We sell radar images of the Earth and build our own satellites. We need a design for a small X-band radar satellite whose dish antenna opens in orbit.

1. We will build two a year.
2. The radar works at 9.6 GHz with 600 MHz of bandwidth and 2 kW peak. The dish is 3.6 m across. The antenna's VSWR is at most 1.3 from 9.3 to 9.9 GHz.
3. It takes images for one minute in every orbit.
4. It weighs no more than 100 kg.
5. Packed for launch, it fits a cylinder 1.2 m across and 1.65 m high, measured from the launcher's face.
6. It bolts to the launcher's 15 inch interface: 24 bolts on a 381 mm circle. It must separate on command.
7. Packed, it survives 10 g either way along its axis with 3 g across it. Its first natural frequencies are at least 35 Hz across and 45 Hz along.
8. In orbit it turns at 1 degree per second about any axis, also after one of its attitude actuators has failed.
9. Radios, radar and release devices stay dead until it has left the launcher, even if one switch fails closed.
10. Opening must not depend on a single release device. The radar must be unable to transmit while the antenna is packed, and we must be able to see from the ground that it has opened.
11. We will open and repack it on the ground ten times before flight. Outside supports are allowed.
12. The antenna can be tested apart from the body, and the dish comes off again without harm to its surface.
13. The maker is a small metalworking shop. It has no composite lay-up, and no production dies or moulds are to be made.

---

**A dish three times as wide as its fairing**

Launch sets the structure and orbit sets the rest. At 10 g a satellite of about 110 kg pulls 11 kN along its axis, and at 3 g it pushes 3.3 kN sideways.

The harder demand is packing 3.6 m into 1.2 m. Rigid ribs on root hinges would be about 1.67 m long. Folded up from a hub 0.7 m above the launcher they reach 2.4 m, far over the 1.65 m allowed. A second hinge in each rib would fit, but adds a joint and a latch to every rib.

I use ribs without hinges: flat spring strips that leave the hub at a tangent and wind round it. The hub's radius is 330 mm and the strip is 0.5 mm stainless 301, so winding strains it by 0.5 / 660 = 0.08 %, about 145 MPa. Measured upright, each rib is 60 mm deep at the root and 33 mm near the tip. Its upper edge is cut to the parabola, which has a focal length of 990 mm.

There are 24 ribs. The mesh runs straight from rib to rib, so at the rim the middle of a bay lies 470² / (16 × 990) = 14 mm off the true surface. Forty-eight ribs would cut that to a quarter, but each weighs 0.3 kg, so they would add 7 kg. The error stays open, as told below.

**Straight ribs have no push left**

A flat strip is slack once it is straight, and something must stretch the mesh. Each bay of the rim therefore holds a curved tape spring, 0.12 mm thick, inside a cloth sleeve. It folds in the pack and snaps straight. Between pivots 470 mm apart it buckles at π² × 190,000 × 2.9 / 470² = 25 N. The hoop is set to carry 15 N, which gives 2 × 15 × sin 7.5° = 3.9 N outward at each tip.

**A fixed horn and a mast that rises**

A horn at the dish's focus would stand 1.73 m high and need a waveguide that moves with it. I keep the horn fixed on the axis and put a convex subreflector, 540 mm across, above it. That shades (540 / 3600)² = 2 % of the aperture.

Open, the satellite is 1,759 mm high, so a fixed mast is too tall. The mast slides down 260 mm and brings the height to 1,499 mm. The subreflector's nose then dips 9 mm into the horn's mouth.

Three 14 mm uprights run in acetal bushes, each over a compression spring. Together the springs give 195 N when packed and 51 N at the top. A viscous damper of 1,000 N s/m lets the mast meet its stops at 51 / 1,000 = 0.05 m/s. Shims at the three guides level the stops and set the focus.

**One release for everything**

Twenty-four spring strips stand up round the wound ribs. Each has a cord whose loop hangs on a pin under the mast's collar. When the collar rises, the loops slip off the pins, the strips snap flat and the ribs unwind. Separate releases for mast and ribs would need more cutters and a fixed sequence.

One cord holds the collar down on three cones, with two legs of 650 N. The springs need 195 N, and 10 g on a 4.6 kg mast needs 451 N. With the side load's moment the total is about 1,170 N, against 1,300 N. That leaves out the upward pull of the strips' 24 cords, with the pack's launch load on them. It must be worked out before the design is released; above 130 N, the hold-down needs a stronger cord and adjusters. The cord runs through two thermal cutters, and either one frees it.

**From the corners to the ring**

The body is a hexagon with three aluminium decks. The launcher's ring is much smaller than the body, so a flat floor alone would have to carry the corners in bending. Six shear frames run from under the corners to the ring's bolt circle, with six cross braces between them. All are 10 mm plate.

With the centre of mass taken at 0.5 m, the worst ring bolt sees 11,100 / 24 + 4 × 1,660 / (24 × 0.381) = 1.2 kN, which is light for M6.

**Turning with three wheels out of four**

Three wheels would do until one failed, so there are four, tilted by 45 degrees. A stainless flywheel of 0.0038 kg m² at 3,600 rpm stores 1.4 N m s. With any one lost, the weakest axis still has 0.61 × 1.4 = 0.9 N m s. The open satellite, taken at 20 kg m², needs 20 × 0.0175 = 0.35.

Each motor gives 0.045 × 2.3 = 0.10 N m at its peak and 0.05 N m continuously. On the weakest axis, with one wheel lost, 0.03 N m reaches 1 degree per second in 12 s. Three torque rods unload the wheels.

**One minute at 85 amperes**

The radar draws 85 A but only 1.4 Ah in a pass. Current, not energy, sizes the battery: with 15 A for the rest, twelve cells in parallel carry 8 A each. The result is 25.2 V and 36 Ah.

The amplifier takes 1.7 kW. If all of it became heat for a minute, the 4.7 kg aluminium plate behind it would warm by 102 / 4.2 = 24 K. It then cools through a painted side panel.

Cells on four body faces give 5 × 0.6 × 26 = 78 W a face when hot. Wings would give more, but add hinges and another release. Without composites, the solar panels are milled to a 1 mm skin on a waffle of ribs.

**Cables, and what keeps them dead**

The harness runs through the openings of the braces and the open middle deck. Only the subreflector camera's lead crosses the mast's slide. It is coiled round an upright.

Bus current passes a safety plug and two switches in series, each worked by its own separation switch. The radar's contactor closes only with the mast at its upper stop. Both waveguides between units have flexible lengths, so they carry no structural load.

**Two a year, without dies**

- Flat pieces, including ribs, frames and the middle deck, are laser-cut, then drilled in jigs.
- Horn, subreflector and hub dish are spun over simple formers.
- Round pieces are turned. The top and bottom decks are pocketed on a router.
- The corner posts are milled from bar, with an open groove for the tie rod.
- The horn's pedestal is printed in nylon powder.
- Ring, radar units, radios, sensors, motors, bearings and battery blocks are bought.

**Built as three units**

The core goes on the ring first, then wheels, battery and electronics, then the radar shelf. The top deck is built on the bench with mast and feed, and is tested there.

The reflector is a third unit, meshed and measured on its own hub. It is lowered over the mast and held by twelve M5 screws from under the top deck. With the side panels off they can be undone, and the dish lifts off whole. The panels then close the body, and the corner sensors go on last.

**Check against the brief**

1. Two a year: met, with jigs and simple formers.
2. Radar rating and 3.6 m dish: met. VSWR: estimated at 1.15 for the feed alone. To stay within 1.3, the subreflector may add a reflection of 0.06 at most, which must be worked out, then tested with the subreflector in place.
3. One minute an orbit: met for battery current and the plate's heat. The orbit's energy balance is still to be worked out before release: the radar alone takes 85 × 25.2 / 60 = 36 Wh a pass.
4. 100 kg: missed. The estimate is 113 kg with the launcher's half of the ring. Structure, at 36 kg, is the first place to save. It must lose 14 kg, the second contactor of point 9 included, and the frequencies must be worked out again. If it can't, would you take a heavier satellite?
5. Packed size: 1.01 m across the corner sensors and 1.50 m high, met. The wound pack's 0.8 m diameter is to be tested.
6. Interface: met, with a bought motorised ring.
7. Launch loads: to be tested, but first the pull of the strips' cords on the hold-down must be worked out. Frequencies: estimated at 40 and 54 Hz, to be tested.
8. Turning: met, also on three wheels.
9. Dead until separation: met for radios and release devices. For the radar, missed if its contactor itself fails closed: the amplifier then has supply, though no drive signal. A second contactor must go in series with it.
10. Two cutters: met, each with its own arm switch and fire switch on the power board. A single arm switch for both could fail and keep the satellite packed. Packed radar locked out: missed if the ribs stay wound after the mast has risen, or if the contactor or one of its two parallel switches sticks closed. Those switches do not sense the ribs, so the second contactor's coil must return through a switch that the wound pack holds open. The camera shows ribs and rim.
11. Ten openings: to be tested, but first the bends must be worked out. Even at a 60 mm radius, from the hub's flange out to the pack, the retaining strips see 190,000 × 0.5 / 120 = 790 MPa, and the model bends them far tighter. If they or the folded tape springs would take a set, they must be thinner. The ribs cannot carry their own weight, so lines must hold them.
12. Separate test and removal: met.
13. Workshop: no composite lay-up, met. No dies or moulds, met: sawn from an extruded profile of their own, the twelve corner posts would need a die, so they are milled from bar, which takes longer.

The weak spots are my own trades. The flat bays scatter power: 14 mm is nearly half of the 31 mm wavelength, so at the rim the middle of a bay works against the rest. The lost gain must be worked out before release and measured before flight. What gain do your images need? More ribs would win some back. If the mast jams, nothing opens, so the friction of cold guides has to be worked out against the springs' last 51 N. A single jammed rib does not block the transmitter, so an operator must look at the camera's picture first.

**Not yet in the model that follows**

- Second contactor with its rib switch: these hold up the satellite's release. The contactor's place and its 85 A leads have to be worked out, and the switch's place has to be found on a wound pack.
- Lighter structure: holds it up too, unless you accept the weight.

design.py (build123d, millimetres) builds the pieces and their assembly, and ends with product, the parts list, where each made piece names the folder of its shop programs. Its other words: bodies: what moves as one, the first standing still; joins: how the copies of a body hold; joints: a tree, each at 0 in the pose drawn; after: joints that move first; stops: copies that meet at the end of a range; springs: their two ends; cables: drawn only; order: each copy with the way it comes from, and how far; show: about six seconds of the product at work; comes_out: pulls right out; slack: loose by nature, but captive; flexes: a piece that bends as the hinge; slings: cloth or cord fast to two bodies; bends: pressed aside as the other moves; limbs: a latch, tab or flap that bends as part of its piece; yearly: how many are made in a year; spec: the ratings, loads, sizes and flows of such a product; turn: leaves its place by turning; drives: what moves each axis; balances: it walks, flies, swims or balances. Part 1 of 5:

FILE: design.py
"""X-band radar satellite of the 100 kg class, with a 3.6 m wrapped-rib mesh reflector, standing open on its separation ring."""

import math
from functools import cache

from build123d import *


def sin(degrees):
    return math.sin(math.radians(degrees))


def cos(degrees):
    return math.cos(math.radians(degrees))


def tan(degrees):
    return math.tan(math.radians(degrees))


def polar(radius, degrees):
    return radius * cos(degrees), radius * sin(degrees)


def ring_of(radius, count, first=0):
    return [polar(radius, first + 360 * k / count) for k in range(count)]


def corners(dx, dy):
    return [(x, y) for x in (-dx / 2, dx / 2) for y in (-dy / 2, dy / 2)]


def turned(points, *angles):
    return [(x * cos(a) - y * sin(a), x * sin(a) + y * cos(a)) for a in angles for x, y in points]


# Rated for launch at 10 g either way along the axis with 3 g across it, stowed. Open, it is made for orbit: on the ground, lines carry the ribs.

# ---- Threads: ISO metric coarse, and their clearance holes. Every thread is set with locking compound, unless a nut or a stake locks it
PITCH = {2.5: 0.45, 3: 0.5, 4: 0.7, 5: 0.8, 6: 1.0, 8: 1.25}
CLEAR = {2.5: 2.9, 3: 3.4, 4: 4.5, 5: 5.5, 6: 6.6}
WASHER = {5: (5.3, 10, 1), 6: (6.4, 12, 1.6)}  # ISO 7089: bore, outside, thickness
WIDE_WASHER_D, WIDE_WASHER_T = 15, 1.2  # ISO 7093 M5
CLINCH_HOLE = 6.4  # for a self-clinching nut M5
RUN_OUT = 3  # pitches drilled past a blind thread
THREAD_DEPTH, RELIEF_L = 7, 2  # a small blind thread; a turned thread's relief
SINK = {5: 11.3, 6: 13.5}  # countersinks for ISO 10642

# ---- Separation ring: the 15 inch launcher interface, 24 bolts on 381
RING_H, RING_PCD, RING_BOLTS = 50, 381, 24
RING_FOOT, RING_FLANGE, RING_SPLIT, RING_WALL_R = 10, 8, 26, 196  # both flanges are tapped M6
RING_HOLES, RING_SWITCHES, RING_SWITCH_R, SWITCH_LEAD_R = ring_of(RING_PCD / 2, RING_BOLTS, 7.5), (60, 240), 172, 138
SWITCH_LEADS = [polar(SWITCH_LEAD_R, a) for a in RING_SWITCHES]
LEAD_BUSH_D = 12  # the hole for a cable bush lets the lead's plug through

# ---- Bus: a hexagon of 490 side. A face or sector is named by the angle of its normal
BUS_FLAT, BUS_H = 424, 630  # axis to the outside of a panel; height
PANEL_T, PLAIN_PANEL_T, PANEL_W = 2.5, 2, 486  # the border of a solar panel; the other two panels
DECK_FLAT, DECK_CORNER = BUS_FLAT - PANEL_T, 481  # axis to a deck's edge, and to its clipped corner
FACES, BUS_CORNERS = range(0, 360, 60), range(30, 360, 60)
RADIATOR_FACE, SOLAR_FACES = 0, (300, 240, 180, 120)
SERVICE_FACE = 60
BOTTOM_T, MID_T, TOP_T = 12, 10, 18
BOTTOM_SKIN, TOP_SKIN, POCKET_R = 1.5, 1.2, 8.5
BUS_Z, BUS_TOP = RING_H, RING_H + BUS_H
FLOOR_Z, MID_Z, TOP_Z = BUS_Z + BOTTOM_T, 390, BUS_TOP - TOP_T
SHELF_Z = MID_Z + MID_T
RAIL_IN, RAIL_OUT, RAIL_W, WEB_W = 210, 370, 10, 4  # tapped rails and plain webs of the decks
BOTTOM_WEB_W, BOTTOM_WEB_Y, MID_HUB, MID_EDGE = 8, 55, 45, 399
# Six frames under the corners and six braces between them make a trussed core on the separation ring: first modes 40 Hz across, 54 along
FRAME_T, FRAME_W, FRAME_IN, FRAME_FOOT, FRAME_OUT, FRAME_HEEL, FRAME_R = 10, 13, 180, 222, 452, 20, 12
FRAME_H, FRAME_FOOT_SCREWS, FRAME_HEAD_SCREWS, FRAME_THREAD = MID_Z - FLOOR_Z, (187, 210), (187, 315, 440), 15
BRACE_X, BRACE_W, BRACE_SCREW, BRACE_PAD = 160, 9, 74, 18
HOIST_HOLES = ring_of(444, 6, 30)  # M8, for the eyes of a lifting beam
TRIM_HOLES = turned([(RAIL_OUT, -150), (RAIL_OUT, 150)], *FACES)  # M4, for trim masses after weighing
RAIL_MID, RAIL_PITCH = (RAIL_IN + RAIL_OUT) / 2, RAIL_OUT - RAIL_IN
TIE_R, TIE_LENGTH, DOWEL_R, DOWEL_D, DOWEL_DEPTH = 462, 640, 473, 4, 8
TIE_HOLES, DOWEL_HOLES = ring_of(TIE_R, 6, 30), ring_of(DOWEL_R, 6, 30)
POST_WING, POST_WALL, POST_STEM = 20, 4, 12
EDGE_SCREW, INNER_SCREW = 230, 117  # panel screws, from the middle of a face
DECK_SCREWS, MID_SCREWS, SCREW_INSET = (-EDGE_SCREW, -INNER_SCREW, INNER_SCREW, EDGE_SCREW), (-EDGE_SCREW, EDGE_SCREW), 6
PANEL_SCREWS = [*((u, z) for z in (BUS_Z + SCREW_INSET, BUS_TOP - SCREW_INSET) for u in DECK_SCREWS), *((u, MID_Z + MID_T / 2) for u in MID_SCREWS)]
SERVICE_SCREWS = [(u, MID_Z + MID_T / 2) for u in (-INNER_SCREW, INNER_SCREW)]
PANEL_SKIN, PANEL_RIB_W, PANEL_RIB_H, PANEL_FIELD, PANEL_COLUMNS = 1, 3, 11.5, 410, 3  # a solar panel's back is a waffle
PANEL_RIBS = (FLOOR_Z + 5, 230, MID_Z + MID_T / 2, 528, TOP_Z - 5)  # heights of its level ribs
NOTCH_Z, NOTCH_H, NOTCH_W = 208, 104, 25  # in both edges of each panel, for the corner units
BRACKET_H, BRACKET_W, BRACKET_T, BRACKET_PITCH, CORNER_UNIT_PITCH, CORNER_UNIT_T = 100, 20, 6, 86, 60, 3
SUN_CORNERS, SMALL_SUN_CORNER, CONNECTOR_CORNER = (330, 90), 210, 270
MAGNETOMETER_CORNER = 150
BRACKET_CORNERS = (*SUN_CORNERS, SMALL_SUN_CORNER, CONNECTOR_CORNER, MAGNETOMETER_CORNER)

# ---- Solar cells: five strings of thirteen on each solar face. Every other string stands on its head, so its plus end is at the foot
CELL_W, CELL_H, CELL_T, CELL_CROP = 85, 44, 0.4, 13
CELL_ROWS, CELL_COLUMNS, ROW_PITCH, COLUMN_PITCH = 13, 5, 45.7, 87
FIELD_Z, FILM_T = BUS_Z + BUS_H / 2, 0.2
THERMISTORS = [(-EDGE_SCREW, 370), (EDGE_SCREW, 617)]
PANEL_CONNECTOR_Z, PANEL_CONNECTOR_W, PANEL_CONNECTOR_D = 295, 44, 24

# ---- Reflector
RIBS, RIM_R, FOCAL, DISH_Z = 24, 1800, 990, 742  # the paraboloid's vertex is at DISH_Z
BAY = 360 / RIBS
ROOT_ANGLE = -BAY / 4  # where the first rib leaves the hub
HUB_R, BAND_T, BAND_H, BAND_Z = 330, 3, 60, 708
FLANGE_IN, FLANGE_OUT, FLANGE_T = 300, 340, 3
FLANGE_Z = BAND_Z - FLANGE_T
PILLAR_R, PILLAR_D = 316, 24
PILLAR_HOLES = ring_of(PILLAR_R, 12, 15)
RIB_T = 0.5
RIB_ROOT_DEPTH, RIB_TIP_DEPTH, RIB_TAIL = 60, 33, 38  # depths are measured upright; the tail lies on the band
ROOT_HOLES = [(8, 14), (30, 14), (19, 44)]  # behind the tangent point, above the rib's lower edge
ROOT_DOWELS, ROOT_DOWEL_D, ROOT_DOWEL_L = [(7, 50), (31, 5)], 3, 6  # reamed with the rib set to the paraboloid
ROOT_PLATE_T, ROOT_PLATE_FROM, ROOT_PLATE_TO, ROOT_PLATE_H = 2.5, 2, 35.5, 57  # it lies in the gap under the next rib
WINDOW_FIRST, WINDOW_PITCH, WINDOW_PAIRS, WINDOW_W, WINDOW_BRIDGE, WINDOW_SHARE = 100, 64, 26, 12, 6, 0.36
MESH_T, MESH_LAP, MESH_CORNER = 0.3, 18, 16  # the lap lies on the mesh ring
MESH_RING_IN, MESH_RING_T, MESH_GLUE = 308, 1.5, 0.15
TIP_T, PIVOT_D = 8, 4
RIM_H, RIM_W, RIM_T, RIM_SLIT = 20, 8, 0.5, 1
TAPE_T, TAPE_R, TAPE_ARC, TAPE_HOLE = 0.12, 13, 88, 3.2  # the tape spring in a rim band: thickness, radius and angle of its section
TAPE_CROWN = 1.3  # outside the line between two pivots, which so runs through the centre of that section
SWIVEL_W, SWIVEL_H, TONGUE_H, TONGUE_END = 10, 19.8, 16, 22
CLAMP_FROM, CLAMP_H, CLAMP_T, RIM_SCREWS = 5.3, 19, 2.5, (9, 15.5)  # along the rim, all is measured from the pivot
CLAMP_WRAP, CLAMP_LIP, CLAMP_PINCH = 2.7, 3.5, 0.1
HUB_DISH_T, HUB_DISH_HOLE, HUB_DISH_FLAT, HUB_DISH_R, DISH_POST_L, DRIVER_D = 0.8, 128, 188, 296, 70, 12  # the root flange passes over it
RETAINER_IN, RETAINER_SCREWS, RETAINER_BEND, RETAINER_OUT = 303, (309, 321), 360, 600
RETAINER_W, RETAINER_T, RETAINER_R, RETAINER_LIP, RETAINER_EYE = 22, 0.5, 2, 8, 10
CORD_D, CORD_HOLE, KNOT_D, KNOT_DROPS, LOOP_L, LOOP_W = 3, 6, 9, (40, 85), 40, 12
RETAINER_ANGLES = [BAY / 2 + BAY * k for k in range(RIBS)]
RETAINER_THREADS = [polar(r, a) for a in RETAINER_ANGLES for r in RETAINER_SCREWS]
WIND_AT, WIND_ANGLE = 750, 134


def dish_z(radius):
    return DISH_Z + radius**2 / (4 * FOCAL)


def rib_rise(s):
    """How far a rib's mesh edge has risen, s from the point where it leaves the hub."""
    return s**2 / (4 * FOCAL)


RIM_Z = dish_z(RIM_R)
RIB_Z = dish_z(HUB_R) - RIB_ROOT_DEPTH  # lower edge of a rib's root
PIVOT_OFFSET = HUB_R + RIB_T + TIP_T / 2  # a rib's tip pivot lies this far beside the axis
TIP_S = math.sqrt(RIM_R**2 - PIVOT_OFFSET**2)  # and this far along the rib
TIP_LAG = math.degrees(math.atan2(TIP_S, PIVOT_OFFSET))
TIP_Z = RIM_Z - SWIVEL_H / 2  # top of a tip fitting
TIP_HOLES = [(-20, -21), (-9, -12)]  # from the top of the tip's pivot hole
RIM_CHORD = 2 * RIM_R * sin(BAY / 2)
RIM_BAND_R = RIM_R * cos(BAY / 2) + TAPE_CROWN + RIM_T - RIM_W / 2  # axis to the middle of a rim band
# Between two tangent ribs the mesh is a parabolic cylinder, whose straight lines slope across the bay.
GORE_APEX = (HUB_R + RIB_T / 2) * tan(BAY / 2)
GORE_SLOPE = math.degrees(math.atan(GORE_APEX / (2 * FOCAL * sin(BAY / 2))))
GORE_FOCAL = FOCAL * cos(BAY / 2) ** 2 / cos(GORE_SLOPE)

# ---- Mast
MAST_ANGLES, UPRIGHT_R, UPRIGHT_D = (60, 180, 300), 268, 14
UPRIGHTS = [polar(UPRIGHT_R, a) for a in MAST_ANGLES]
COLLAR_Z, COLLAR_T, COLLAR_OUT, COLLAR_IN = 1140, 10, 280, 258
COLLAR_HOLE, COLLAR_HUB, SPOKE_W = 56, 96, 18
PIN_R, PIN_D, PIN_BELOW, PIN_HEAD_D, PIN_HEAD_H = 269, 4, 28, 10, 12
PIN_HOLES = [polar(PIN_R, a) for a in RETAINER_ANGLES]
SUB_D, SUB_RIM, SUB_Z, SUB_T, SUB_HOLE = 540, 108, 1641, 1, 8  # across, deep, height of the vertex, wall, hole for the camera's lens
# The hyperbola brings half of the horn's power out of the dish in phase: 48 dBi at 9.6 GHz, less what the flat gores scatter
SUB_NOSE = 70  # its minor half axis; to suit this dish and horn
SUB_SCALE = SUB_RIM / (math.hypot(1, SUB_D / 2 / SUB_NOSE) - 1)


def sub_rise(radius):
    return SUB_SCALE * (math.hypot(1, radius / SUB_NOSE) - 1)


def sub_slope(radius):
    return math.degrees(math.atan(SUB_SCALE * radius / SUB_NOSE / math.hypot(SUB_NOSE, radius)))


LUG_W, LUG_D, LUG_ABOVE = 50, 20, 10
CAMERA_LEAD_ANGLE, CAMERA_LEAD_D, SUB_BUSH_R = 300, 3.5, 148  # a white lead runs up this strut, and through the subreflector
CAMERA_D, CAMERA_H, CAMERA_RISER, COIL_R = 22, 24, (255, 38), 16
STRUT_D, STRUT_WALL, STRUT_LEAN, STRUT_LENGTH, STRUT_TOP_R = 30, 1.5, 16, 457, 113
PLUG_D, PLUG_HEAD, PLUG_CHAMFER, PLUG_SPIGOT, PLUG_FLOOR = 36, 32, 5, 22, 14
WEDGE_D, WEDGE_WALL, WEDGE_H, WEDGE_ANGLE = 12, 2.5, 3, round(sub_slope(STRUT_TOP_R) - STRUT_LEAN, 1)
WEDGE_GAP = SUB_T / cos(WEDGE_ANGLE) + 0.05  # between the two wedges, on the curved wall
STRUT_SPAN = WEDGE_H + STRUT_LENGTH + 2 * PLUG_HEAD  # from the subreflector's face to the foot's
FOOT_R, FOOT_H = STRUT_TOP_R + STRUT_SPAN * sin(STRUT_LEAN), SUB_Z + sub_rise(STRUT_TOP_R) - STRUT_SPAN * cos(STRUT_LEAN) - COLLAR_Z - COLLAR_T
FOOT_L, FOOT_W = 36, 36
FOOT_SCREWS, FOOT_SCREW_DEPTH, STUD_DEPTH, PLUG_BORE, UPRIGHT_THREAD = [(-8, -12), (-8, 12)], 8, 11, 20, 14
MAGNET_D, LANYARD_EYE_D, ADJUSTER_L = 6, 3, 20
STROKE = 260  # when down, the pins reach 83 below the eyes of the raised retainers, so the cords pull up against the collar
# Each guide hangs from the top deck by a turned head, which sets its place, direction and height; its tube passes the middle deck freely
TUBE_D, TUBE_WALL, TUBE_Z, GUIDE_TOP, TUBE_THREAD, TUBE_THREAD_L = 22, 1.5, 244, 794, 20, 8  # M20 x 1 in the tube's foot and the head's top
TUBE_PASS, TUBE_CLEAR, BUSH_BORE = TUBE_D + 4, TUBE_D + 2, UPRIGHT_D + 0.2
HEAD_D, HEAD_T, HEAD_PILOT, HEAD_SOCKET_D, HEAD_SOCKET_L, HEAD_HOLE_R, HEAD_THREAD = 50, 6, 24, 26, 30, 18.5, 11
SHIM_T = 1  # nominal; 0 to 2 in steps of 0.05 bring the three stops level and the subreflector to the focus
HEAD_Z, HEAD_SCREWS, STROKE_SWITCH_AT = TOP_Z - SHIM_T, ring_of(HEAD_HOLE_R, 2, 90), (-HEAD_HOLE_R, 0)
TUBE_TOP = HEAD_Z - HEAD_T
STROKE_SWITCH_ANGLES, STROKE_SWITCH_L = (60, 180), 25  # each is screwed in until its piston's magnet closes it 2 before the stop
RING_MAGNET_D, RING_MAGNET_BORE, RING_MAGNET_H = 12, 6.5, 4  # the two lie opposite ways up, so that they don't turn the satellite
BUSH_FLANGE, BUSH_L, PISTON_L, SPRING_SEAT_FLANGE, VENT_D = 6, 49, 16, 4, 5
SLEEVE_D, SLEEVE_L = 17, 100  # it keeps the piston from the bush, so that the two guide over 170 at least
UPRIGHT_Z = GUIDE_TOP - BUSH_L - SLEEVE_L
SPRING_D, SPRING_WIRE, SPRING_COILS, SPRING_FREE = 17.5, 1.5, 58, 470  # 17 N each when up, 65 N when stowed
SPRING_Z = TUBE_Z + TUBE_THREAD_L
SPRING_FITTED = UPRIGHT_Z - PISTON_L - SPRING_Z

# ---- Hub cone and launch lock. Two legs of one cord, 650 N each, draw the collar onto three cones. Their pull meets on the axis and
# closes in the aluminium plate; the springs, 10 g on the mast and the moment of 3 g across it ask for 1170 N
CONE_H, CONE_BASE_R, CONE_TOP_R, CONE_WALL, CONE_FLANGE_R, CONE_FLANGE_T, CONE_RIM_R, CONE_RIM_T = 167, 130, 100, 3, 152, 6, 84, 12
LOCK_PLATE_T, LOCK_PLATE_HOLES = 8, ring_of(91, 6, 15)
CONE_TOP = BUS_TOP + CONE_H
LOCK_Z = CONE_TOP + LOCK_PLATE_T
CONE_HOLES, CONE_SLEEVE_D = ring_of(142, 6), 8  # metal sleeves take the screws' force off the plastic
HUB_DISH_HOLES, HUB_DISH_Z = ring_of(175, 6, 30), BUS_TOP + DISH_POST_L
SEAT_R, SEAT_D, SEAT_TIP, SEAT_THREAD, CUP_D, CUP_HOLE = 85, 16, 6, 14, 13, 5
SEATS, SEAT_GAP = [polar(SEAT_R, a) for a in MAST_ANGLES], COLLAR_Z - STROKE - LOCK_Z
LOCK_R, CORD_H, LEG_ANGLES, EYE_ANGLES = 72, 10, (90, -90), (85, 30, -30, -85)  # the cord runs CORD_H above the plate
CUTTER_ANGLE, CUTTER_PITCH = (EYE_ANGLES[0] + EYE_ANGLES[1]) / 2, 36
CUTTER_R = LOCK_R * cos(CUTTER_ANGLE - EYE_ANGLES[1])
SWITCH_ANGLE, DAMPER_ANGLE, DAMPER_H = 140, 220, 22
LOCK_LEAD_R, LOCK_LEAD_ANGLES = 76, (0, 110)

# ---- Feed. The guide is WR-90, its flanges UG-39
GUIDE_W, GUIDE_H, GUIDE_WALL, GUIDE_R, GUIDE_PASS = 25.4, 12.7, 1.3, 1.5, 62
UG39, UG39_T = 41.4, 6
UG39_HOLES = corners(31.0, 32.5)
FLEX_OFFSET, FEED_FLEX_L = 45, 130  # flexible guides lie in an S, which gives way along them too
FEED_D, FEED_HOLES, TRANSITION_SOCKET = 88, ring_of(37, 4, 45), 3
# A quarter-wave step leads into the round guide, and a taper out of it: VSWR under 1.15 from 9.3 to 9.9 GHz
STEP_W, STEP_H, STEP_R, STEP_L, TAPER_D, TAPER_L = 23, 15, 5, 10, 32, 40
TRANSITION_T = TRANSITION_SOCKET + STEP_L
THROAT_D, THROAT_BORE, THROAT_FLANGE = 44, 23.8, 5
HORN_Z, HORN_TOP, HORN_NECK_R, HORN_MOUTH_R, HORN_T, HORN_R = 1040, 1390, 21, 89, 1, 2
THROAT_Z = LOCK_Z + TRANSITION_T

# ---- Reaction wheels: four, in a pyramid; heights from the face of the bracket
WHEEL_SECTORS, WHEEL_TILT = (60, 120, 240, 300), 45
STAND_T, STAND_W, STAND_BEND, STAND_TOE, STAND_HEEL, STAND_FOOT = 4, 160, 5, 226, 354, 12
STAND_HOLES = [(x, y) for x in (RAIL_IN, RAIL_OUT) for y in (-70, 70)]
WHEEL_X = 286  # where a wheel's axis leaves its bracket
WHEEL_D, WHEEL_FLANGE, WHEEL_PILOT, WHEEL_HOLES = 160, 3, 40, ring_of(75, 4, 45)
COVER_D, COVER_WALL, COVER_H, COVER_FLANGE = 139, 2, 52, 3
WHEEL_FLOOR, BOARD_LAND_D, WHEEL_BOARD_Z = 5, 56, 8
WHEEL_SOCKET, WHEEL_SOCKET_D, PHASE_SOCKET = (0, -44), 18, (38, 0)  # the socket stands under the board, and is plugged from outside the closed wheel
WHEEL_BOARD_D, WHEEL_BOARD_HOLE, WHEEL_BOARD_HOLES, BOARD_T = 112, 38, ring_of(24, 3, 90), 1.6
POST_D, STATOR_BORE, STATOR_D, STATOR_Z, MOTOR_H, POST_TOP = 34, 30, 95, 24, 10, 40
ROTOR_D, ROTOR_BORE = 104, 96
BEARING_BORE, BEARING_D, BEARING_W, BEARING_RACE, BEARING_Z, SPACER_L = 8, 22, 7, 12.5, 12, 9  # bearing 608
RING_NUT_Z, RING_NUT_D, RING_NUT_BORE = BEARING_Z + 2 * BEARING_W + SPACER_L, 24, 14  # M24 x 1
SPACER_BORE, SPANNER_D, SHAFT_NECK = BEARING_D - 3, 2, 4.6
# The lock nut clamps a collar against the shaft's shoulder, and so holds a wave spring (4.3 free, 20 N/mm) at its working height: 30 N of preload
WAVE_D, WAVE_BORE, PRELOAD_GAP, PRELOAD_COLLAR_T, PRELOAD_COLLAR_BORE, PRELOAD_RECESS = 12, 8.5, 2.8, 3, 6.2, 1
SHAFT_JOURNAL_Z, PRELOAD_COLLAR_Z = (BEARING_Z - PRELOAD_GAP - below for below in (PRELOAD_RECESS, PRELOAD_COLLAR_T))
SLIDING_SEAT, TIGHT_SEAT = BEARING_BORE - 0.01, BEARING_BORE + 0.005  # ground to g5 and k5: the lower inner ring follows the preload, the upper is pressed on
SHAFT_END, SHAFT_FLANGE_D, SHAFT_FLANGE_Z, SHAFT_PILOT = -2, 26, 41, 10
FLYWHEEL_D, WEB_Z, WEB_T, FLYWHEEL_HOLES = 130, 45, 3, ring_of(9, 3)  # 4 g m2: 1.5 N m s at 3600 rpm
BALANCE_HOLES, BALANCE_DEPTH = ring_of(59, 12, 15), 8  # M3; set screws go in as the balancing machine asks, to grade G 0.4

# ---- Charge unit, power unit and computer: three like trays in one stack
STACK_HOLES = [polar(110, a) for a in (30, 150, 210, 330)]
TRAY_L, TRAY_W, TRAY_H, TRAY_WALL, TRAY_BOSS_H, LID_T = 206, 126, 32, 2.5, 5, 4
TRAY_WINDOW_L, TRAY_WINDOW_H, TRAY_WINDOW_Z = 164, 20, 18
BOARD_L, BOARD_W, SOCKET_ROW_L, SOCKET_PEG_D = 170, 110, 154, 3
BOARD_HOLES = [(x, y) for x in (-80, 0, 80) for y in (-28, 28)]
BOARD_Z = TRAY_WALL + TRAY_BOSS_H
# Latching sockets: pitch, rows, width beyond the pins, and height of the middle. A Micro-Fit pin bears 5 A and leads of 1.8; a Mega-Fit pin 23 A and leads of 4
FAMILIES = {"Micro-Fit": (3, 2, 8.2, 4), "Mega-Fit": (5.7, 2, 9.4, 6), "GH": (1.25, 1, 5.9, 2)}
PEG_BEHIND = {"Micro-Fit": 4.6, "Mega-Fit": 8.6}
# Each kind of lead has its own family and number of ways, so that no plug fits a socket of another kind
CUTTER, UNIT, BUS_AND_CAN, SOLAR, GROUND_SUPPLY, SAFETY = (("Micro-Fit", ways) for ways in (2, 4, 6, 8, 10, 14))
BUS_LINK, BATTERY = (("Mega-Fit", ways) for ways in (4, 6))
SWITCH, CAN, TRACKER, I2C, THERMISTOR, ROD, HEATER, AMPLIFIER, COIL, GROUND_DATA, INTERLOCK = (("GH", ways) for ways in range(2, 13))
CHARGE_SOCKETS = {  # along the two long edges, each from -x to +x
    1: {"Solar 180": SOLAR, "Solar 120": SOLAR, "Block 1": HEATER, "Block 2": HEATER, "Separation 60": SWITCH, "Computer": CAN, "Safety plug": SAFETY},
    -1: {"Solar 240": SOLAR, "Solar 300": SOLAR, "Block 4": HEATER, "Block 3": HEATER, "Separation 240": SWITCH, "Ground supply": GROUND_SUPPLY, "Battery": BATTERY, "Bus": BUS_LINK},
}
POWER_SOCKETS = {
    1: {"Navigation receiver": UNIT, "Gyro unit": UNIT, "Wheel 120": BUS_AND_CAN, "X-band transmitter": UNIT, "Cutter 1": CUTTER, "Frequency converter": UNIT, "Wheel 60": BUS_AND_CAN,
        "Contactor": COIL, "Computer": BUS_AND_CAN},
    -1: {"S-band transceiver": UNIT, "Wheel 240": BUS_AND_CAN, "Data recorder": UNIT, "Radar digital unit": UNIT, "Stroke switches": INTERLOCK, "Cutter 2": CUTTER, "Wheel 300": BUS_AND_CAN,
         "Front end": UNIT, "Bus": BUS_LINK},
}
COMPUTER_SOCKETS = {
    1: {"Thermistors 180": THERMISTOR, "Thermistors 120": THERMISTOR, "Navigation receiver": CAN, "Gyro unit": CAN, "X-band transmitter": CAN, "Frequency converter": CAN, "Magnetometer": I2C,
        "Sun sensor 90": I2C, "Rod z": ROD, "Tracker 2": TRACKER, "Tracker 1": TRACKER, "Mast switch": SWITCH, "Charge board": CAN, "Power board": BUS_AND_CAN},
    -1: {"Radar supply": CAN, "S-band transceiver": CAN, "Sun sensor 210": I2C, "Thermistors 240": THERMISTOR, "Radar digital unit": CAN, "Data recorder": CAN, "Ground connector": GROUND_DATA,
         "Rod y": ROD, "Thermistors 300": THERMISTOR, "Sun sensor 330": I2C, "Camera": I2C, "Rod x": ROD, "Amplifier": AMPLIFIER},
}
CONTACTOR_L, CONTACTOR_W, CONTACTOR_H, CONTACTOR_HOLES, STUD_H, STUD_Y = 144, 76, 46, corners(160, 60), 14, 22
STUDS = {name: 20 * k - 60 for k, name in enumerate(("block 1", "block 2", "block 3", "block 4", "radar", "bus", "bond"))}  # plus on +y, return on -y

# ---- Battery: four blocks of 7S3P 18650 cells, 36 Ah, 28.5 V when full. It lies opposite the amplifier, and balances it
BATTERY_VOLTS, BATTERY_WARMTH, BATTERY_SECTOR, BATTERY_X = 25.2, 30, 180, 316  # the heater foils run at 30 C, and keep the cells above 15
CELL_D, CELL_PITCH, BLOCKS, BLOCK_ROWS, BLOCK_COLUMNS, BLOCK_H, BLOCK_GAP, BLOCK_SOCKET_Z = 18.4, 19, 4, 7, 3, 71, 4, 45
BLOCK_W, BLOCK_L = BLOCK_COLUMNS * CELL_PITCH + 2, BLOCK_ROWS * CELL_PITCH + 2
BLOCK_Y = [(k - (BLOCKS - 1) / 2) * (BLOCK_W + BLOCK_GAP) for k in range(BLOCKS)]
BATTERY_TRAY_L, BATTERY_TRAY_W, BATTERY_TRAY_T, BATTERY_TRAY_FLOOR = 186, 258, 7, 3
BATTERY_HOOD_T, BATTERY_HOOD_W, BATTERY_HOOD_L, HOOD_R, HOOD_PLUG_D = 1.5, 146, 236, 2, 22
BATTERY_HOLES = corners(170, 2 * BOTTOM_WEB_Y)
PAD_W, PAD_L, PAD_T, PAD_SQUEEZE = 130, 232, 3, 1

# ---- Radar, radios and sensors
UNIT_FLANGE, UNIT_L = 4, RAIL_PITCH - 18
PORT_Y, SIGNAL_PITCH, PORT_DROP, SIGNAL_DROP, PORT_H = 14, 22, 12, 28, 6  # sockets of the cased units: power and CAN in one row, signals in another
SHELF_UNITS = {  # sector, place across it, width, height, signal sockets
    "Radar digital unit": (240, 0, 180, 150, ("chirp", "echo", "clock", "second", "raw data", "guard", "gate")),
    "Frequency converter": (120, 0, 180, 110, ("drive", "receive", "clock", "echo", "chirp")),
    "Radar supply": (180, -68, 110, 90, ("plus", "minus")),
    "Gyro unit": (180, 68, 110, 60, ()),
}
HUNG_UNITS = {
    "Data recorder": (240, 0, 110, 60, ("images", "raw data")),
    "X-band transmitter": (120, 0, 110, 55, ("images", "antenna")),
    "S-band transceiver": (180, 62, 80, 45, ("antenna", "second antenna")),
    "Navigation receiver": (180, -62, 80, 45, ("antenna", "second")),
}
CASED_UNITS = SHELF_UNITS | HUNG_UNITS
FRONT_END_FROM, FRONT_END_TO, FRONT_END_W, FRONT_END_H, FRONT_END_HOLES, TRANSMIT_Z = -68, 45, 56, 120, [polar(75, a) for a in (30, 150, 210, 330)], 480
HEAT_W, HEAT_H, HEAT_T, HEAT_FEET, HEAT_FOOT_DEPTH = 340, 255, 20, (-140, 0, 140), 12
HEAT_Z = SHELF_Z + HEAT_H / 2
HEAT_HOLES = [(u, v) for u in (-80, 80) for v in (-80, 0, 80)]  # to the radiator
AMPLIFIER_W, AMPLIFIER_H, AMPLIFIER_D, AMPLIFIER_FLANGE = 300, 220, 70, 6
AMPLIFIER_HOLES = [(u, v) for u in (-142, 142) for v in (-90, 0, 90)]
AMPLIFIER_X = DECK_FLAT - HEAT_T - AMPLIFIER_D
ROD_D, ROD_PITCH, Z_ROD = 24, 240, (190, 230)
ROD_OFFSET = ROD_PITCH / 2 * tan(30)  # both feet of a level rod stand on ribs of the middle deck
TRACKER_AT, TRACKER_SPLAY, TRACKER_DROP, TRACKER_BODY, TRACKER_REACH, BAFFLE_D = (280, 60), 20, 41, 60, 128, 68
TRACKER_HOLES, TRACKER_PLATE_HOLES, TRACKER_PLATE_T, TRACKER_PLATE_W, TRACKER_PORT_D = corners(44, 44), corners(RAIL_PITCH, 90), 4, 200, 82
TRACKER_Z = MID_Z - TRACKER_PLATE_T - TRACKER_DROP
TRACKER_PORT = TRACKER_AT[1] + (DECK_FLAT - TRACKER_AT[0]) * tan(TRACKER_SPLAY)
# The trackers and the navigation antenna look out of the service face at the sky, while the dish or the bottom deck is turned to the Earth
SIDE_ANTENNAS = {"Navigation antenna": ((-150, 570), 60), "S-band antenna": ((150, 570), 80)}  # place on the panel, side
DECK_ANTENNAS = {"X-band antenna": (0, 100), "Second S-band antenna": (240, 80)}  # sector under the bottom deck, side
ANTENNA_T, ANTENNA_LEAD_D = 8, 12
SAFETY_PLUG, SAFETY_PLUG_PITCH, SAFETY_PLUG_WINDOW = (-150, 140), 33.3, (27.5, 12)  # D-sub shell A, 15-way, mounted from the front


# ================================================================ Features that many pieces share


def tapped(d, depth):
    """A blind tapped hole at each current location, with the tap drill's run-out below it."""
    Hole(d / 2, depth, mode=Mode.SUBTRACT)
    Hole((d - PITCH[d]) / 2, depth + RUN_OUT * PITCH[d], mode=Mode.SUBTRACT)


def outward(angle, radius, z=0):
    """A plane that looks out along that angle: x runs to the right as seen from outside, y up."""
    return Plane(origin=(*polar(radius, angle), z), x_dir=(-sin(angle), cos(angle), 0), z_dir=(cos(angle), sin(angle), 0))


def section_of(*points):
    """Half the section of a round piece, as (radius, height), ready to revolve about z."""
    with BuildSketch(Plane.XZ) as half:
        Polygon(*points, align=None)
    return half.sketch


def strip_of(points, thickness, radius):
    """The section of a bent strip in the XZ plane: its middle line runs through the points, its bends have that inner radius."""
    with BuildSketch(Plane.XZ) as strip:
        with BuildLine():
            FilletPolyline(*points, radius=radius + thickness / 2)
            offset(amount=thickness / 2, side=Side.BOTH, kind=Kind.INTERSECTION)
        make_face()
        for end, before in ((points[0], points[1]), (points[-1], points[-2])):
            with Locations(Location(end, math.degrees(math.atan2(end[1] - before[1], end[0] - before[0])))):
                Rectangle(thickness, 2 * thickness, align=(Align.MIN, Align.CENTER), mode=Mode.SUBTRACT)
    return strip.sketch


ON_FLOOR = (Align.CENTER, Align.CENTER, Align.MIN)
HANGING = (Align.CENTER, Align.CENTER, Align.MAX)

# ================================================================ Reflector


def rib_top(s):
    return RIB_ROOT_DEPTH + rib_rise(s)


def rib_depth(s):
    return RIB_ROOT_DEPTH + (RIB_TIP_DEPTH - RIB_ROOT_DEPTH) * s / TIP_S


def rib_blade():
    """The free part of a rib, x along it and y up: a parabolic mesh edge, pairs of lacing windows, and the tip's holes."""
    shoulder, end = TIP_S - 13, TIP_S + 8
    with BuildSketch() as blade:
        with BuildLine():
            Bezier((0, rib_top(0)), (shoulder / 2, rib_top(0)), (shoulder, rib_top(shoulder)))
            Polyline((shoulder, rib_top(shoulder)), (end, rib_top(shoulder)), (end, rib_top(end) - rib_depth(end)))
            Bezier((end, rib_top(end) - rib_depth(end)), (end / 2, RIB_ROOT_DEPTH - rib_depth(end / 2)), (0, 0))
            Line((0, 0), (0, rib_top(0)))
        make_face()
        for k in range(WINDOW_PAIRS):
            s = WINDOW_FIRST + k * WINDOW_PITCH
            slope = math.degrees(math.atan(s / (2 * FOCAL)))
            with Locations(Location((s, rib_top(s) - rib_depth(s) / 2), slope)):
                with GridLocations(WINDOW_W + WINDOW_BRIDGE, 0, 2, 1):
                    Rectangle(WINDOW_W, WINDOW_SHARE * rib_depth(s) * cos(slope), mode=Mode.SUBTRACT)
        with Locations(*[(TIP_S + s, TIP_Z - RIB_Z + v) for s, v in TIP_HOLES]):
            Circle(CLEAR[3] / 2, mode=Mode.SUBTRACT)
    return blade.sketch


def on_tail(holes):
    """Where these holes meet the inside of a rib's tail."""
    return [Pos(0, v, HUB_R + RIB_T) * Rot(0, math.degrees(s / HUB_R), 0) * Pos(0, 0, -HUB_R) for s, v in holes]


@cache
def make_rib():
    """A flat leaf spring, which leans by 10 degrees as it is wound and so coils level. Its tail is curved to the root band, whose axis lies toward +z."""
    hub = Axis((0, 0, HUB_R + RIB_T), (0, 1, 0))
    with BuildPart() as rib:
        extrude(rib_blade(), amount=RIB_T, dir=(0, 0, 1))
        with BuildSketch(Plane.YZ):
            Rectangle(RIB_ROOT_DEPTH, RIB_T, align=Align.MIN)
        revolve(axis=hub, revolution_arc=math.degrees(RIB_TAIL / HUB_R))
        for holes, d in ((ROOT_HOLES, CLEAR[3]), (ROOT_DOWELS, ROOT_DOWEL_D)):
            with Locations(*on_tail(holes)):
                Hole(d / 2, 2)
    return rib.part


def gore_plan():
    """One bay seen from above, in the frame of its outer rib: between two ribs and a rim band, with a lap onto the mesh ring."""
    rib_x, lap_x = HUB_R + RIB_T / 2, HUB_R - MESH_LAP
    pivot = (PIVOT_OFFSET, -TIP_S)
    next_rib = turned([(rib_x, -TIP_S - 20), (rib_x, -25), (lap_x, -25), (lap_x, 20)], -BAY)
    with BuildSketch() as plan:
        Polygon((rib_x, -GORE_APEX - 20), *next_rib[::-1], (rib_x, -TIP_S - 20), align=None)
        with Locations(Rot(0, 0, -TIP_LAG - BAY / 2) * Pos(RIM_BAND_R - RIM_W / 2, 0)):
            Rectangle(100, 2 * RIM_CHORD, align=(Align.MIN, Align.CENTER), mode=Mode.SUBTRACT)
        with Locations(pivot, *turned([pivot], -BAY)):
            Circle(MESH_CORNER, mode=Mode.SUBTRACT)
    return plan.sketch


# The gore's own frame in that of its outer rib: x down the middle of the bay, y along the mesh's straight lines.
GORE_FRAME = Pos(HUB_R + RIB_T / 2, -GORE_APEX, dish_z(math.hypot(HUB_R + RIB_T / 2, GORE_APEX))) * Rot(0, 0, -90 - BAY / 2) * Rot(GORE_SLOPE, 0, 0)


@cache
def make_mesh_gore():
    start, end = -20, TIP_S + 100
    under = [(start, start**2 / (4 * GORE_FOCAL)), ((start + end) / 2, start * end / (4 * GORE_FOCAL)), (end, end**2 / (4 * GORE_FOCAL))]
    over = [(x, z + MESH_T * math.hypot(1, slope)) for (x, z), slope in zip(under, (0, 0, end / (2 * GORE_FOCAL)))]
    with BuildPart() as gore:
        with BuildSketch(Plane.XZ.offset(-RIM_CHORD)):
            with BuildLine():
                Bezier(*under)
                Line(under[-1], over[-1])
                Bezier(*over[::-1])
                Line(over[0], under[0])
            make_face()
        extrude(amount=2 * RIM_CHORD)
        plan = GORE_FRAME.inverse() * Pos(0, 0, BAND_Z) * gore_plan()
        extrude(plan, amount=RIM_Z, dir=(0, sin(GORE_SLOPE), cos(GORE_SLOPE)), mode=Mode.INTERSECT)
    return gore.part


@cache
def make_rib_tip():
    """Screwed to the outside of a rib's end, with the rib's axes; the origin is the mouth of the pivot's thread."""
    with BuildPart() as tip:
        with BuildSketch():
            Polygon((-26, -27), (-12, -27), (7, -10), (7, 0), (-9, 0), (-26, -17), align=None)
            with Locations(*TIP_HOLES):
                Circle(3 / 2, mode=Mode.SUBTRACT)
        extrude(amount=TIP_T / 2, both=True)
        with Locations(Rot(-90, 0, 0)):
            tapped(3, THREAD_DEPTH)
    return tip.part


TONGUES = [Rot(0, 0, side * BAY / 2) * Rot(-side * 90, 0, 0) for side in (1, -1)]  # from the pivot, z runs along a rim band and x points outward
TONGUE_THREADS = [Pos(TAPE_CROWN, 0, s) * Rot(0, 90, 0) for s in RIM_SCREWS]
TAPE_AXIS = TAPE_CROWN - TAPE_T - TAPE_R


@cache
def make_rim_swivel():
    """Carries two tape springs on crowned tongues at a rib's tip, and lets them fold along the rib when it is wound; x points outward."""
    half = SWIVEL_W / 2
    with BuildPart() as swivel:
        with BuildSketch():
            Polygon((half / cos(BAY / 2), 0), *turned([(half, half), (-half, half)], BAY / 2), (-half / cos(BAY / 2), 0), *turned([(-half, -half), (half, -half)], -BAY / 2), align=None)
            Circle(CLEAR[PIVOT_D] / 2, mode=Mode.SUBTRACT)
        extrude(amount=SWIVEL_H / 2, both=True)
        for tongue in TONGUES:
            with BuildSketch(Plane(tongue).offset(half)):
                Rectangle(SWIVEL_W, TONGUE_H)
                with Locations((TAPE_AXIS, 0)):
                    Circle(TAPE_R, mode=Mode.INTERSECT)
            extrude(amount=TONGUE_END - half)
            with Locations(*[tongue * place for place in TONGUE_THREADS]):
                Hole(3 / 2, SWIVEL_W)
    return swivel.part


@cache
def make_rim_clamp():
    """Two screws go through it and through the tape spring, and draw its hollow seat onto the tongue. Its lip pinches the end of the rim band."""
    with BuildPart() as clamp:
        with BuildSketch(Plane.XY.offset(CLAMP_FROM)) as section:
            with Locations((TAPE_CROWN + CLAMP_T, 0)):
                Rectangle(CLAMP_T + CLAMP_WRAP, CLAMP_H, align=(Align.MAX, Align.CENTER))
            fillet(section.vertices().group_by(Axis.X)[-1], 1.5)
            with Locations((TAPE_AXIS, 0)):
                Circle(TAPE_R + TAPE_T, mode=Mode.SUBTRACT)
        extrude(amount=TONGUE_END - CLAMP_FROM)
        with Locations((TAPE_CROWN + RIM_T - CLAMP_PINCH, 0, TONGUE_END)):
            Box(RIM_W, RIM_H, CLAMP_LIP, align=(Align.MAX, Align.CENTER, Align.MAX), mode=Mode.SUBTRACT)
        with Locations(*TONGUE_THREADS):
            Hole(CLEAR[3] / 2)
    return clamp.part


RIM_LENGTH = RIM_CHORD - 2 * (TONGUE_END - CLAMP_LIP + 0.2)


@cache
def make_rim_band():
    """A stiff woven sleeve along x, z outward; the mesh is sewn to its inner side."""
    with BuildPart() as band:
        with BuildSketch(Plane.YZ):
            SlotOverall(RIM_H, RIM_W)
            SlotOverall(RIM_H - 2 * RIM_T, RIM_W - 2 * RIM_T, mode=Mode.SUBTRACT)
            with Locations((0, -RIM_W / 2)):
                Rectangle(RIM_SLIT, 4 * RIM_T, mode=Mode.SUBTRACT)
        extrude(amount=RIM_LENGTH / 2, both=True)
    return band.part


TAPE_L = RIM_CHORD - 2 * CLAMP_FROM
TAPE_HOLES = [(side * (RIM_CHORD / 2 - s), 0) for side in (1, -1) for s in RIM_SCREWS]


@cache
def make_rim_spring():
    """A tape spring, along x, clamped to a swivel at each end. It folds flat in the pack and snaps straight; the 24 then make a hoop that stretches the mesh
    with 15 N, and would buckle at 25."""
    with BuildPart() as tape:
        with BuildSketch(Plane.YZ.shift_origin((0, 0, -TAPE_R - TAPE_T))):
            Circle(TAPE_R + TAPE_T)
            Circle(TAPE_R, mode=Mode.SUBTRACT)
            Polygon((0, 0), polar(2 * TAPE_R, 90 - TAPE_ARC / 2), polar(2 * TAPE_R, 90 + TAPE_ARC / 2), align=None, mode=Mode.INTERSECT)
        extrude(amount=TAPE_L / 2, both=True)
        with Locations(*TAPE_HOLES):
            Hole(TAPE_HOLE / 2, 1)
    return tape.part


def at_root(holes, radius):
    """Where these holes of a rib's root meet a cylinder of that radius; the rib leaves the hub at +x."""
    return [outward(math.degrees(s / HUB_R), radius, v).location for s, v in holes]


def round_the_hub(holes, radius, z=RIB_Z):
    return [Rot(0, 0, ROOT_ANGLE + BAY * k) * Pos(0, 0, z) * place for k in range(RIBS) for place in at_root(holes, radius)]

@cache
def make_root_plate():
    """Clamps a rib's tail to the band. It is the nut of three screws that are driven from inside the hub."""
    inner = HUB_R + RIB_T
    with BuildPart() as plate:
        with BuildSketch(Plane.XZ.rotated((0, 0, math.degrees(ROOT_PLATE_FROM / HUB_R)))):
            with Locations((inner, 0)):
                Rectangle(ROOT_PLATE_T, ROOT_PLATE_H, align=Align.MIN)
        revolve(axis=Axis.Z, revolution_arc=math.degrees((ROOT_PLATE_TO - ROOT_PLATE_FROM) / HUB_R))
        for holes, d in ((ROOT_HOLES, 3), (ROOT_DOWELS, CLEAR[3])):
            with Locations(*at_root(holes, inner + ROOT_PLATE_T)):
                Hole(d / 2, 2 * ROOT_PLATE_T)
    return plate.part


@cache
def make_root_band():
    with BuildPart() as band:
        with BuildSketch():
            Circle(HUB_R)
            Circle(HUB_R - BAND_T, mode=Mode.SUBTRACT)
        extrude(amount=BAND_H)
        for holes, d in ((ROOT_HOLES, CLEAR[3]), (ROOT_DOWELS, ROOT_DOWEL_D)):
            with Locations(*round_the_hub(holes, HUB_R, RIB_Z - BAND_Z)):
                Hole(d / 2, 2 * BAND_T)
    return band.part


@cache
def make_root_flange():
    with BuildPart() as flange:
        with BuildSketch():
            Circle(FLANGE_OUT)
            Circle(FLANGE_IN, mode=Mode.SUBTRACT)
            with Locations(*PILLAR_HOLES):
                Circle(CLINCH_HOLE / 2, mode=Mode.SUBTRACT)
            with Locations(*RETAINER_THREADS):
                Circle(3 / 2, mode=Mode.SUBTRACT)
        extrude(amount=FLANGE_T)
    return flange.part


MESH_RING_LINE = [(r, dish_z(r) - MESH_GLUE) for r in (MESH_RING_IN, HUB_R - BAND_T)]  # its upper face


@cache
def make_mesh_ring():
    """A ledge inside the root band, to which the gores are glued: ribs, rim and mesh are one unit, which lifts off over the mast."""
    with BuildPart() as ring:
        revolve(section_of(*[(r, z - MESH_RING_T) for r, z in MESH_RING_LINE], *MESH_RING_LINE[::-1]), Axis.Z)
    return ring.part


def spacer(outer, bore, length, edge=0.4):
    with BuildPart() as ring:
        Cylinder(outer / 2, length, align=ON_FLOOR)
        chamfer(ring.edges().filter_by(GeomType.CIRCLE), edge)
        Hole(bore / 2)
    return ring.part


@cache
def make_hub_pillar():
    return spacer(PILLAR_D, CLEAR[5], FLANGE_Z - BUS_TOP)


HUB_DISH_SPHERE = 2 * FOCAL + 30  # the sphere that follows the paraboloid


def hub_dish_top(radius):
    """Height of the hub dish's upper face above its flat."""
    return math.sqrt(HUB_DISH_SPHERE**2 - HUB_DISH_FLAT**2) - math.sqrt(HUB_DISH_SPHERE**2 - radius**2)


def on_hub_dish(x, y):
    """That point of the hub dish's upper face; z is its normal."""
    radius = math.hypot(x, y)
    return Rot(0, 0, math.degrees(math.atan2(y, x))) * Pos(radius, 0, HUB_DISH_T + hub_dish_top(radius)) * Rot(0, -math.degrees(math.asin(radius / HUB_DISH_SPHERE)), 0)


DECK_BUSH_AT = turned([CAMERA_RISER], CAMERA_LEAD_ANGLE)[0]
DISH_BUSH = on_hub_dish(*DECK_BUSH_AT)


@cache
def make_hub_dish():
    """The solid middle of the reflector. White paint keeps it under 30 C in the sun; it stands on metal posts, and a driver reaches the cone's screws through it."""
    with BuildPart() as dish:
        with BuildSketch(Plane.XZ):
            with BuildLine():
                for z in (0, HUB_DISH_T):
                    Line((HUB_DISH_HOLE, z), (HUB_DISH_FLAT, z))
                    RadiusArc((HUB_DISH_FLAT, z), (HUB_DISH_R, z + hub_dish_top(HUB_DISH_R)), -HUB_DISH_SPHERE)
                Line((HUB_DISH_HOLE, 0), (HUB_DISH_HOLE, HUB_DISH_T))
                Line((HUB_DISH_R, hub_dish_top(HUB_DISH_R)), (HUB_DISH_R, HUB_DISH_T + hub_dish_top(HUB_DISH_R)))
            make_face()
        revolve(axis=Axis.Z)
        for holes, d in ((HUB_DISH_HOLES, CLEAR[4]), (CONE_HOLES, DRIVER_D), (UPRIGHTS, TUBE_CLEAR), ([DISH_BUSH], LEAD_BUSH_D)):
            with Locations(*holes):
                Hole(d / 2)
    return dish.part


RETAINER_LENGTH = RETAINER_OUT - RETAINER_IN
RETAINER_LINE = [(0, RETAINER_T / 2), (RETAINER_LENGTH, RETAINER_T / 2), (RETAINER_LENGTH, RETAINER_LIP)]
RETAINER_HOLES = [*((r - RETAINER_IN, CLEAR[3]) for r in RETAINER_SCREWS), (RETAINER_LENGTH - RETAINER_EYE, CORD_HOLE)]  # place and size: screws, cord


@cache
def make_retainer():
    """A spring strip that is bent up round the wound ribs; its cord hangs on a pin of the collar until the mast rises."""
    with BuildPart() as strip:
        extrude(strip_of(RETAINER_LINE, RETAINER_T, RETAINER_R), amount=RETAINER_W / 2, both=True)
        for x, d in RETAINER_HOLES:
            with Locations((x, 0)):
                Hole(d / 2)
    return strip.part


@cache
def make_retainer_cord():
    """One loop is tied through the retainer's eye, which is the origin, and round its lip."""
    first, last = (-drop for drop in KNOT_DROPS)
    top = RETAINER_LIP + LOOP_W / 2 - 2
    with BuildPart() as cord:
        for plane, middle, length in ((Plane.XZ, (top + first) / 2, top - first), (Plane.YZ, last - LOOP_L / 2, LOOP_L)):
            with BuildSketch(Plane((LOOP_W / 2, 0, middle), plane.x_dir, plane.z_dir)):
                SlotOverall(length + CORD_D, LOOP_W + CORD_D, rotation=90)
                SlotOverall(length - CORD_D, LOOP_W - CORD_D, rotation=90, mode=Mode.SUBTRACT)
            extrude(amount=CORD_D / 2, both=True)
        fillet(cord.edges().filter_by(lambda edge: edge.length > 2 * CORD_D), 0.4 * CORD_D)
        with Locations((LOOP_W / 2, 0, first)):
            Cylinder(CORD_D / 2, first - last, align=HANGING)
        with Locations((LOOP_W / 2, 0, first), (LOOP_W / 2, 0, last)):
            Sphere(KNOT_D / 2)
    return cord.part


# ================================================================ Hub cone, feed and waveguides

CUTTERS = [Rot(0, 0, a) * Pos(CUTTER_R, 0) for a in (CUTTER_ANGLE, -CUTTER_ANGLE)]
MAST_SWITCH, MAST_DAMPER = Rot(0, 0, SWITCH_ANGLE) * Pos(LOCK_R, 0), Rot(0, 0, DAMPER_ANGLE) * Pos(LOCK_R, 0) * Rot(0, 0, 90)
RELEASE_HOLES = [tuple((place * Pos(0, side * CUTTER_PITCH / 2)).position)[:2] for place in (*CUTTERS, MAST_SWITCH, MAST_DAMPER) for side in (-1, 1)]
CORD_EYES, CORD_LEGS, LOCK_LEADS = ([polar(r, a) for a in angles] for r, angles in ((LOCK_R, EYE_ANGLES), (LOCK_R, LEG_ANGLES), (LOCK_LEAD_R, LOCK_LEAD_ANGLES)))
LANYARD_EYE, MAGNET_AT = polar(LOCK_R, DAMPER_ANGLE), polar(LOCK_R, SWITCH_ANGLE)


@cache
def make_hub_cone():
    """The dielectric pedestal of the horn and the launch lock."""
    rim_z = CONE_H - CONE_RIM_T
    with BuildPart() as cone:
        wall = section_of((CONE_BASE_R - CONE_WALL, 0), (CONE_FLANGE_R, 0), (CONE_FLANGE_R, CONE_FLANGE_T), (CONE_BASE_R, CONE_FLANGE_T), (CONE_TOP_R, CONE_H),
                          (CONE_RIM_R, CONE_H), (CONE_RIM_R, rim_z), (CONE_TOP_R - CONE_WALL + 2, rim_z), (CONE_BASE_R - CONE_WALL, CONE_FLANGE_T))
        revolve(wall, Axis.Z)
        with Locations(*CONE_HOLES):
            Hole((CONE_SLEEVE_D + 0.3) / 2)
        with Locations(*[(*p, CONE_H) for p in LOCK_PLATE_HOLES]):
            Hole(5 / 2, CONE_RIM_T)  # for M4 inserts
    return cone.part


@cache
def make_lock_plate():
    """Closes the cone, and carries the feed, the mast's seats and the hold-down cord's eyes and cutters."""
    with BuildPart() as plate:
        with BuildSketch():
            Circle(CONE_TOP_R)
            Circle(GUIDE_PASS / 2, mode=Mode.SUBTRACT)
            with Locations(*LOCK_LEADS):
                Circle(LEAD_BUSH_D / 2, mode=Mode.SUBTRACT)
        extrude(amount=LOCK_PLATE_T)
        for holes, d in ((LOCK_PLATE_HOLES, CLEAR[4]), (RELEASE_HOLES, 3), (FEED_HOLES, 4), (CORD_EYES, 6)):
            with Locations(*holes):
                Hole(d / 2)
        with Locations(*[Pos(*p) * Rot(180, 0, 0) for p in SEATS]):
            CounterSinkHole(CLEAR[5] / 2, SINK[5] / 2, counter_sink_angle=90)
    return plate.part


@cache
def make_mast_seat():
    """Its cone enters a cup in the collar, and takes the side load off the uprights."""
    shoulder, top = (SEAT_GAP + (CUP_D - d) / 2 for d in (SEAT_D, SEAT_TIP))
    with BuildPart() as seat:
        revolve(section_of((0, 0), (SEAT_D / 2, 0), (SEAT_D / 2, shoulder), (SEAT_TIP / 2, top), (0, top)), Axis.Z)
        with Locations(Rot(180, 0, 0)):
            tapped(5, SEAT_THREAD)
    return seat.part


def guide_section():
    with BuildSketch() as section:
        RectangleRounded(GUIDE_W, GUIDE_H, GUIDE_R)
        RectangleRounded(GUIDE_W - 2 * GUIDE_WALL, GUIDE_H - 2 * GUIDE_WALL, GUIDE_R - GUIDE_WALL, mode=Mode.SUBTRACT)
    return section.sketch


TRANSMIT_LENGTH = AMPLIFIER_X - FRONT_END_TO
FEED_Z = SHELF_Z + FRONT_END_H + FEED_FLEX_L
FEED_LENGTH = LOCK_Z + TRANSITION_SOCKET - FEED_Z


@cache
def make_feed_guide():
    with BuildPart() as guide:
        extrude(guide_section(), amount=FEED_LENGTH)
    return guide.part


@cache
def make_guide_flange():
    """Tapped, since its screws are driven from below."""
    with BuildPart() as flange:
        with BuildSketch():
            RectangleRounded(UG39, UG39, 4)
            RectangleRounded(GUIDE_W + 0.1, GUIDE_H + 0.1, GUIDE_R, mode=Mode.SUBTRACT)
            with Locations(*UG39_HOLES):
                Circle(4 / 2, mode=Mode.SUBTRACT)
        extrude(amount=UG39_T)
    return flange.part


@cache
def make_feed_transition():
    """A socket for the WR-90 guide, and a quarter-wave step from it to the round guide."""
    with BuildPart() as plate:
        with BuildSketch():
            Circle(FEED_D / 2)
            with Locations(*FEED_HOLES):
                Circle(CLEAR[4] / 2, mode=Mode.SUBTRACT)
        extrude(amount=TRANSITION_T)
        with BuildSketch():
            RectangleRounded(GUIDE_W + 0.1, GUIDE_H + 0.1, GUIDE_R)
        extrude(amount=TRANSITION_SOCKET, mode=Mode.SUBTRACT)
        with BuildSketch(Plane.XY.offset(TRANSITION_SOCKET)):
            RectangleRounded(STEP_W, STEP_H, STEP_R)
        extrude(amount=STEP_L, mode=Mode.SUBTRACT)
    return plate.part


THROAT_L = HORN_Z - THROAT_Z


@cache
def make_horn_throat():
    with BuildPart() as throat:
        revolve(section_of((0, 0), (FEED_D / 2, 0), (FEED_D / 2, THROAT_FLANGE), (THROAT_D / 2, THROAT_FLANGE), (THROAT_D / 2, THROAT_L), (0, THROAT_L)), Axis.Z)
        Hole(THROAT_BORE / 2)
        with Locations((0, 0, THROAT_L)):
            Cone(THROAT_BORE / 2, TAPER_D / 2, TAPER_L, align=HANGING, mode=Mode.SUBTRACT)
        with Locations(*FEED_HOLES):
            Hole(CLEAR[4] / 2)
    return throat.part


HORN_LINE = [(TAPER_D / 2, HORN_T / 2), (HORN_NECK_R, HORN_T / 2), (HORN_MOUTH_R, HORN_TOP - HORN_Z)]  # middle of its wall


@cache
def make_horn():
    """A conical horn. The step at its foot stirs up the second mode that makes its beam round. It is white outside, and so keeps the plastic cone cool."""
    with BuildPart() as horn:
        revolve(strip_of(HORN_LINE, HORN_T, HORN_R), Axis.Z)
    return horn.part


# ================================================================ Mast


FOOT_HOLES = turned([(FOOT_R + x, y) for x, y in FOOT_SCREWS], *MAST_ANGLES)


@cache
def make_collar():
    with BuildPart() as collar:
        with BuildSketch() as plan:
            Circle(COLLAR_OUT)
            Circle(COLLAR_IN, mode=Mode.SUBTRACT)
            Circle(COLLAR_HUB)
            with Locations(*[Rot(0, 0, a) for a in MAST_ANGLES]):
                Rectangle(UPRIGHT_R, SPOKE_W, align=(Align.MIN, Align.CENTER))
                with Locations((FOOT_R, 0)):
                    RectangleRounded(FOOT_L + 2, FOOT_W + 4, 4)
            Circle(COLLAR_HOLE, mode=Mode.SUBTRACT)
        extrude(amount=COLLAR_T)
        with Locations(*PIN_HOLES):
            Hole(PIN_D / 2)
        with Locations(*[(*p, COLLAR_T) for p in UPRIGHTS]):
            CounterSinkHole(CLEAR[6] / 2, SINK[6] / 2, counter_sink_angle=90)
        with Locations(*[Pos(*p) * Rot(180, 0, 0) for p in SEATS]):  # cups for the seats
            CounterSinkHole(CUP_HOLE / 2, CUP_D / 2, counter_sink_angle=90)
        with Locations(*FOOT_HOLES):
            Hole(CLEAR[4] / 2)
        with Locations(*CORD_LEGS):  # M8, for the hold-down cord's adjusters
            Hole(8 / 2)
        with Locations(LANYARD_EYE):  # for the damper's lanyard
            Hole(LANYARD_EYE_D / 2)
        with Locations(MAGNET_AT):
            Hole((MAGNET_D + 0.1) / 2)
    return collar.part


PIN_LINE = [(0, -PIN_BELOW), (PIN_D / 2 - 0.8, -PIN_BELOW), (PIN_D / 2 - 0.03, -PIN_BELOW + 2), (PIN_D / 2 - 0.03, COLLAR_T),
            (PIN_HEAD_D / 2, COLLAR_T), (PIN_HEAD_D / 2, COLLAR_T + PIN_HEAD_H - 1), (PIN_HEAD_D / 2 - 1, COLLAR_T + PIN_HEAD_H), (0, COLLAR_T + PIN_HEAD_H)]


@cache
def make_release_pin():
    """Bonded into the collar, with 0.06 of play."""
    with BuildPart() as pin:
        revolve(section_of(*PIN_LINE), Axis.Z)
    return pin.part


@cache
def make_strut_foot():
    rise = FOOT_L / 2 * tan(STRUT_LEAN)
    with BuildPart() as foot:
        with BuildSketch(Plane.XZ):
            Polygon((-FOOT_L / 2, 0), (FOOT_L / 2, 0), (FOOT_L / 2, FOOT_H + rise), (-FOOT_L / 2, FOOT_H - rise), align=None)
        extrude(amount=FOOT_W / 2, both=True)
        with Locations(Pos(0, 0, FOOT_H) * Rot(0, -STRUT_LEAN, 0)):
            tapped(6, STUD_DEPTH)
        with Locations(*[Pos(*p) * Rot(180, 0, 0) for p in FOOT_SCREWS]):
            tapped(4, FOOT_SCREW_DEPTH)
    return foot.part


@cache
def make_strut():
    with BuildPart() as strut:
        with BuildSketch():
            Circle(STRUT_D / 2)
            Circle(STRUT_D / 2 - STRUT_WALL, mode=Mode.SUBTRACT)
        extrude(amount=STRUT_LENGTH)
    return strut.part
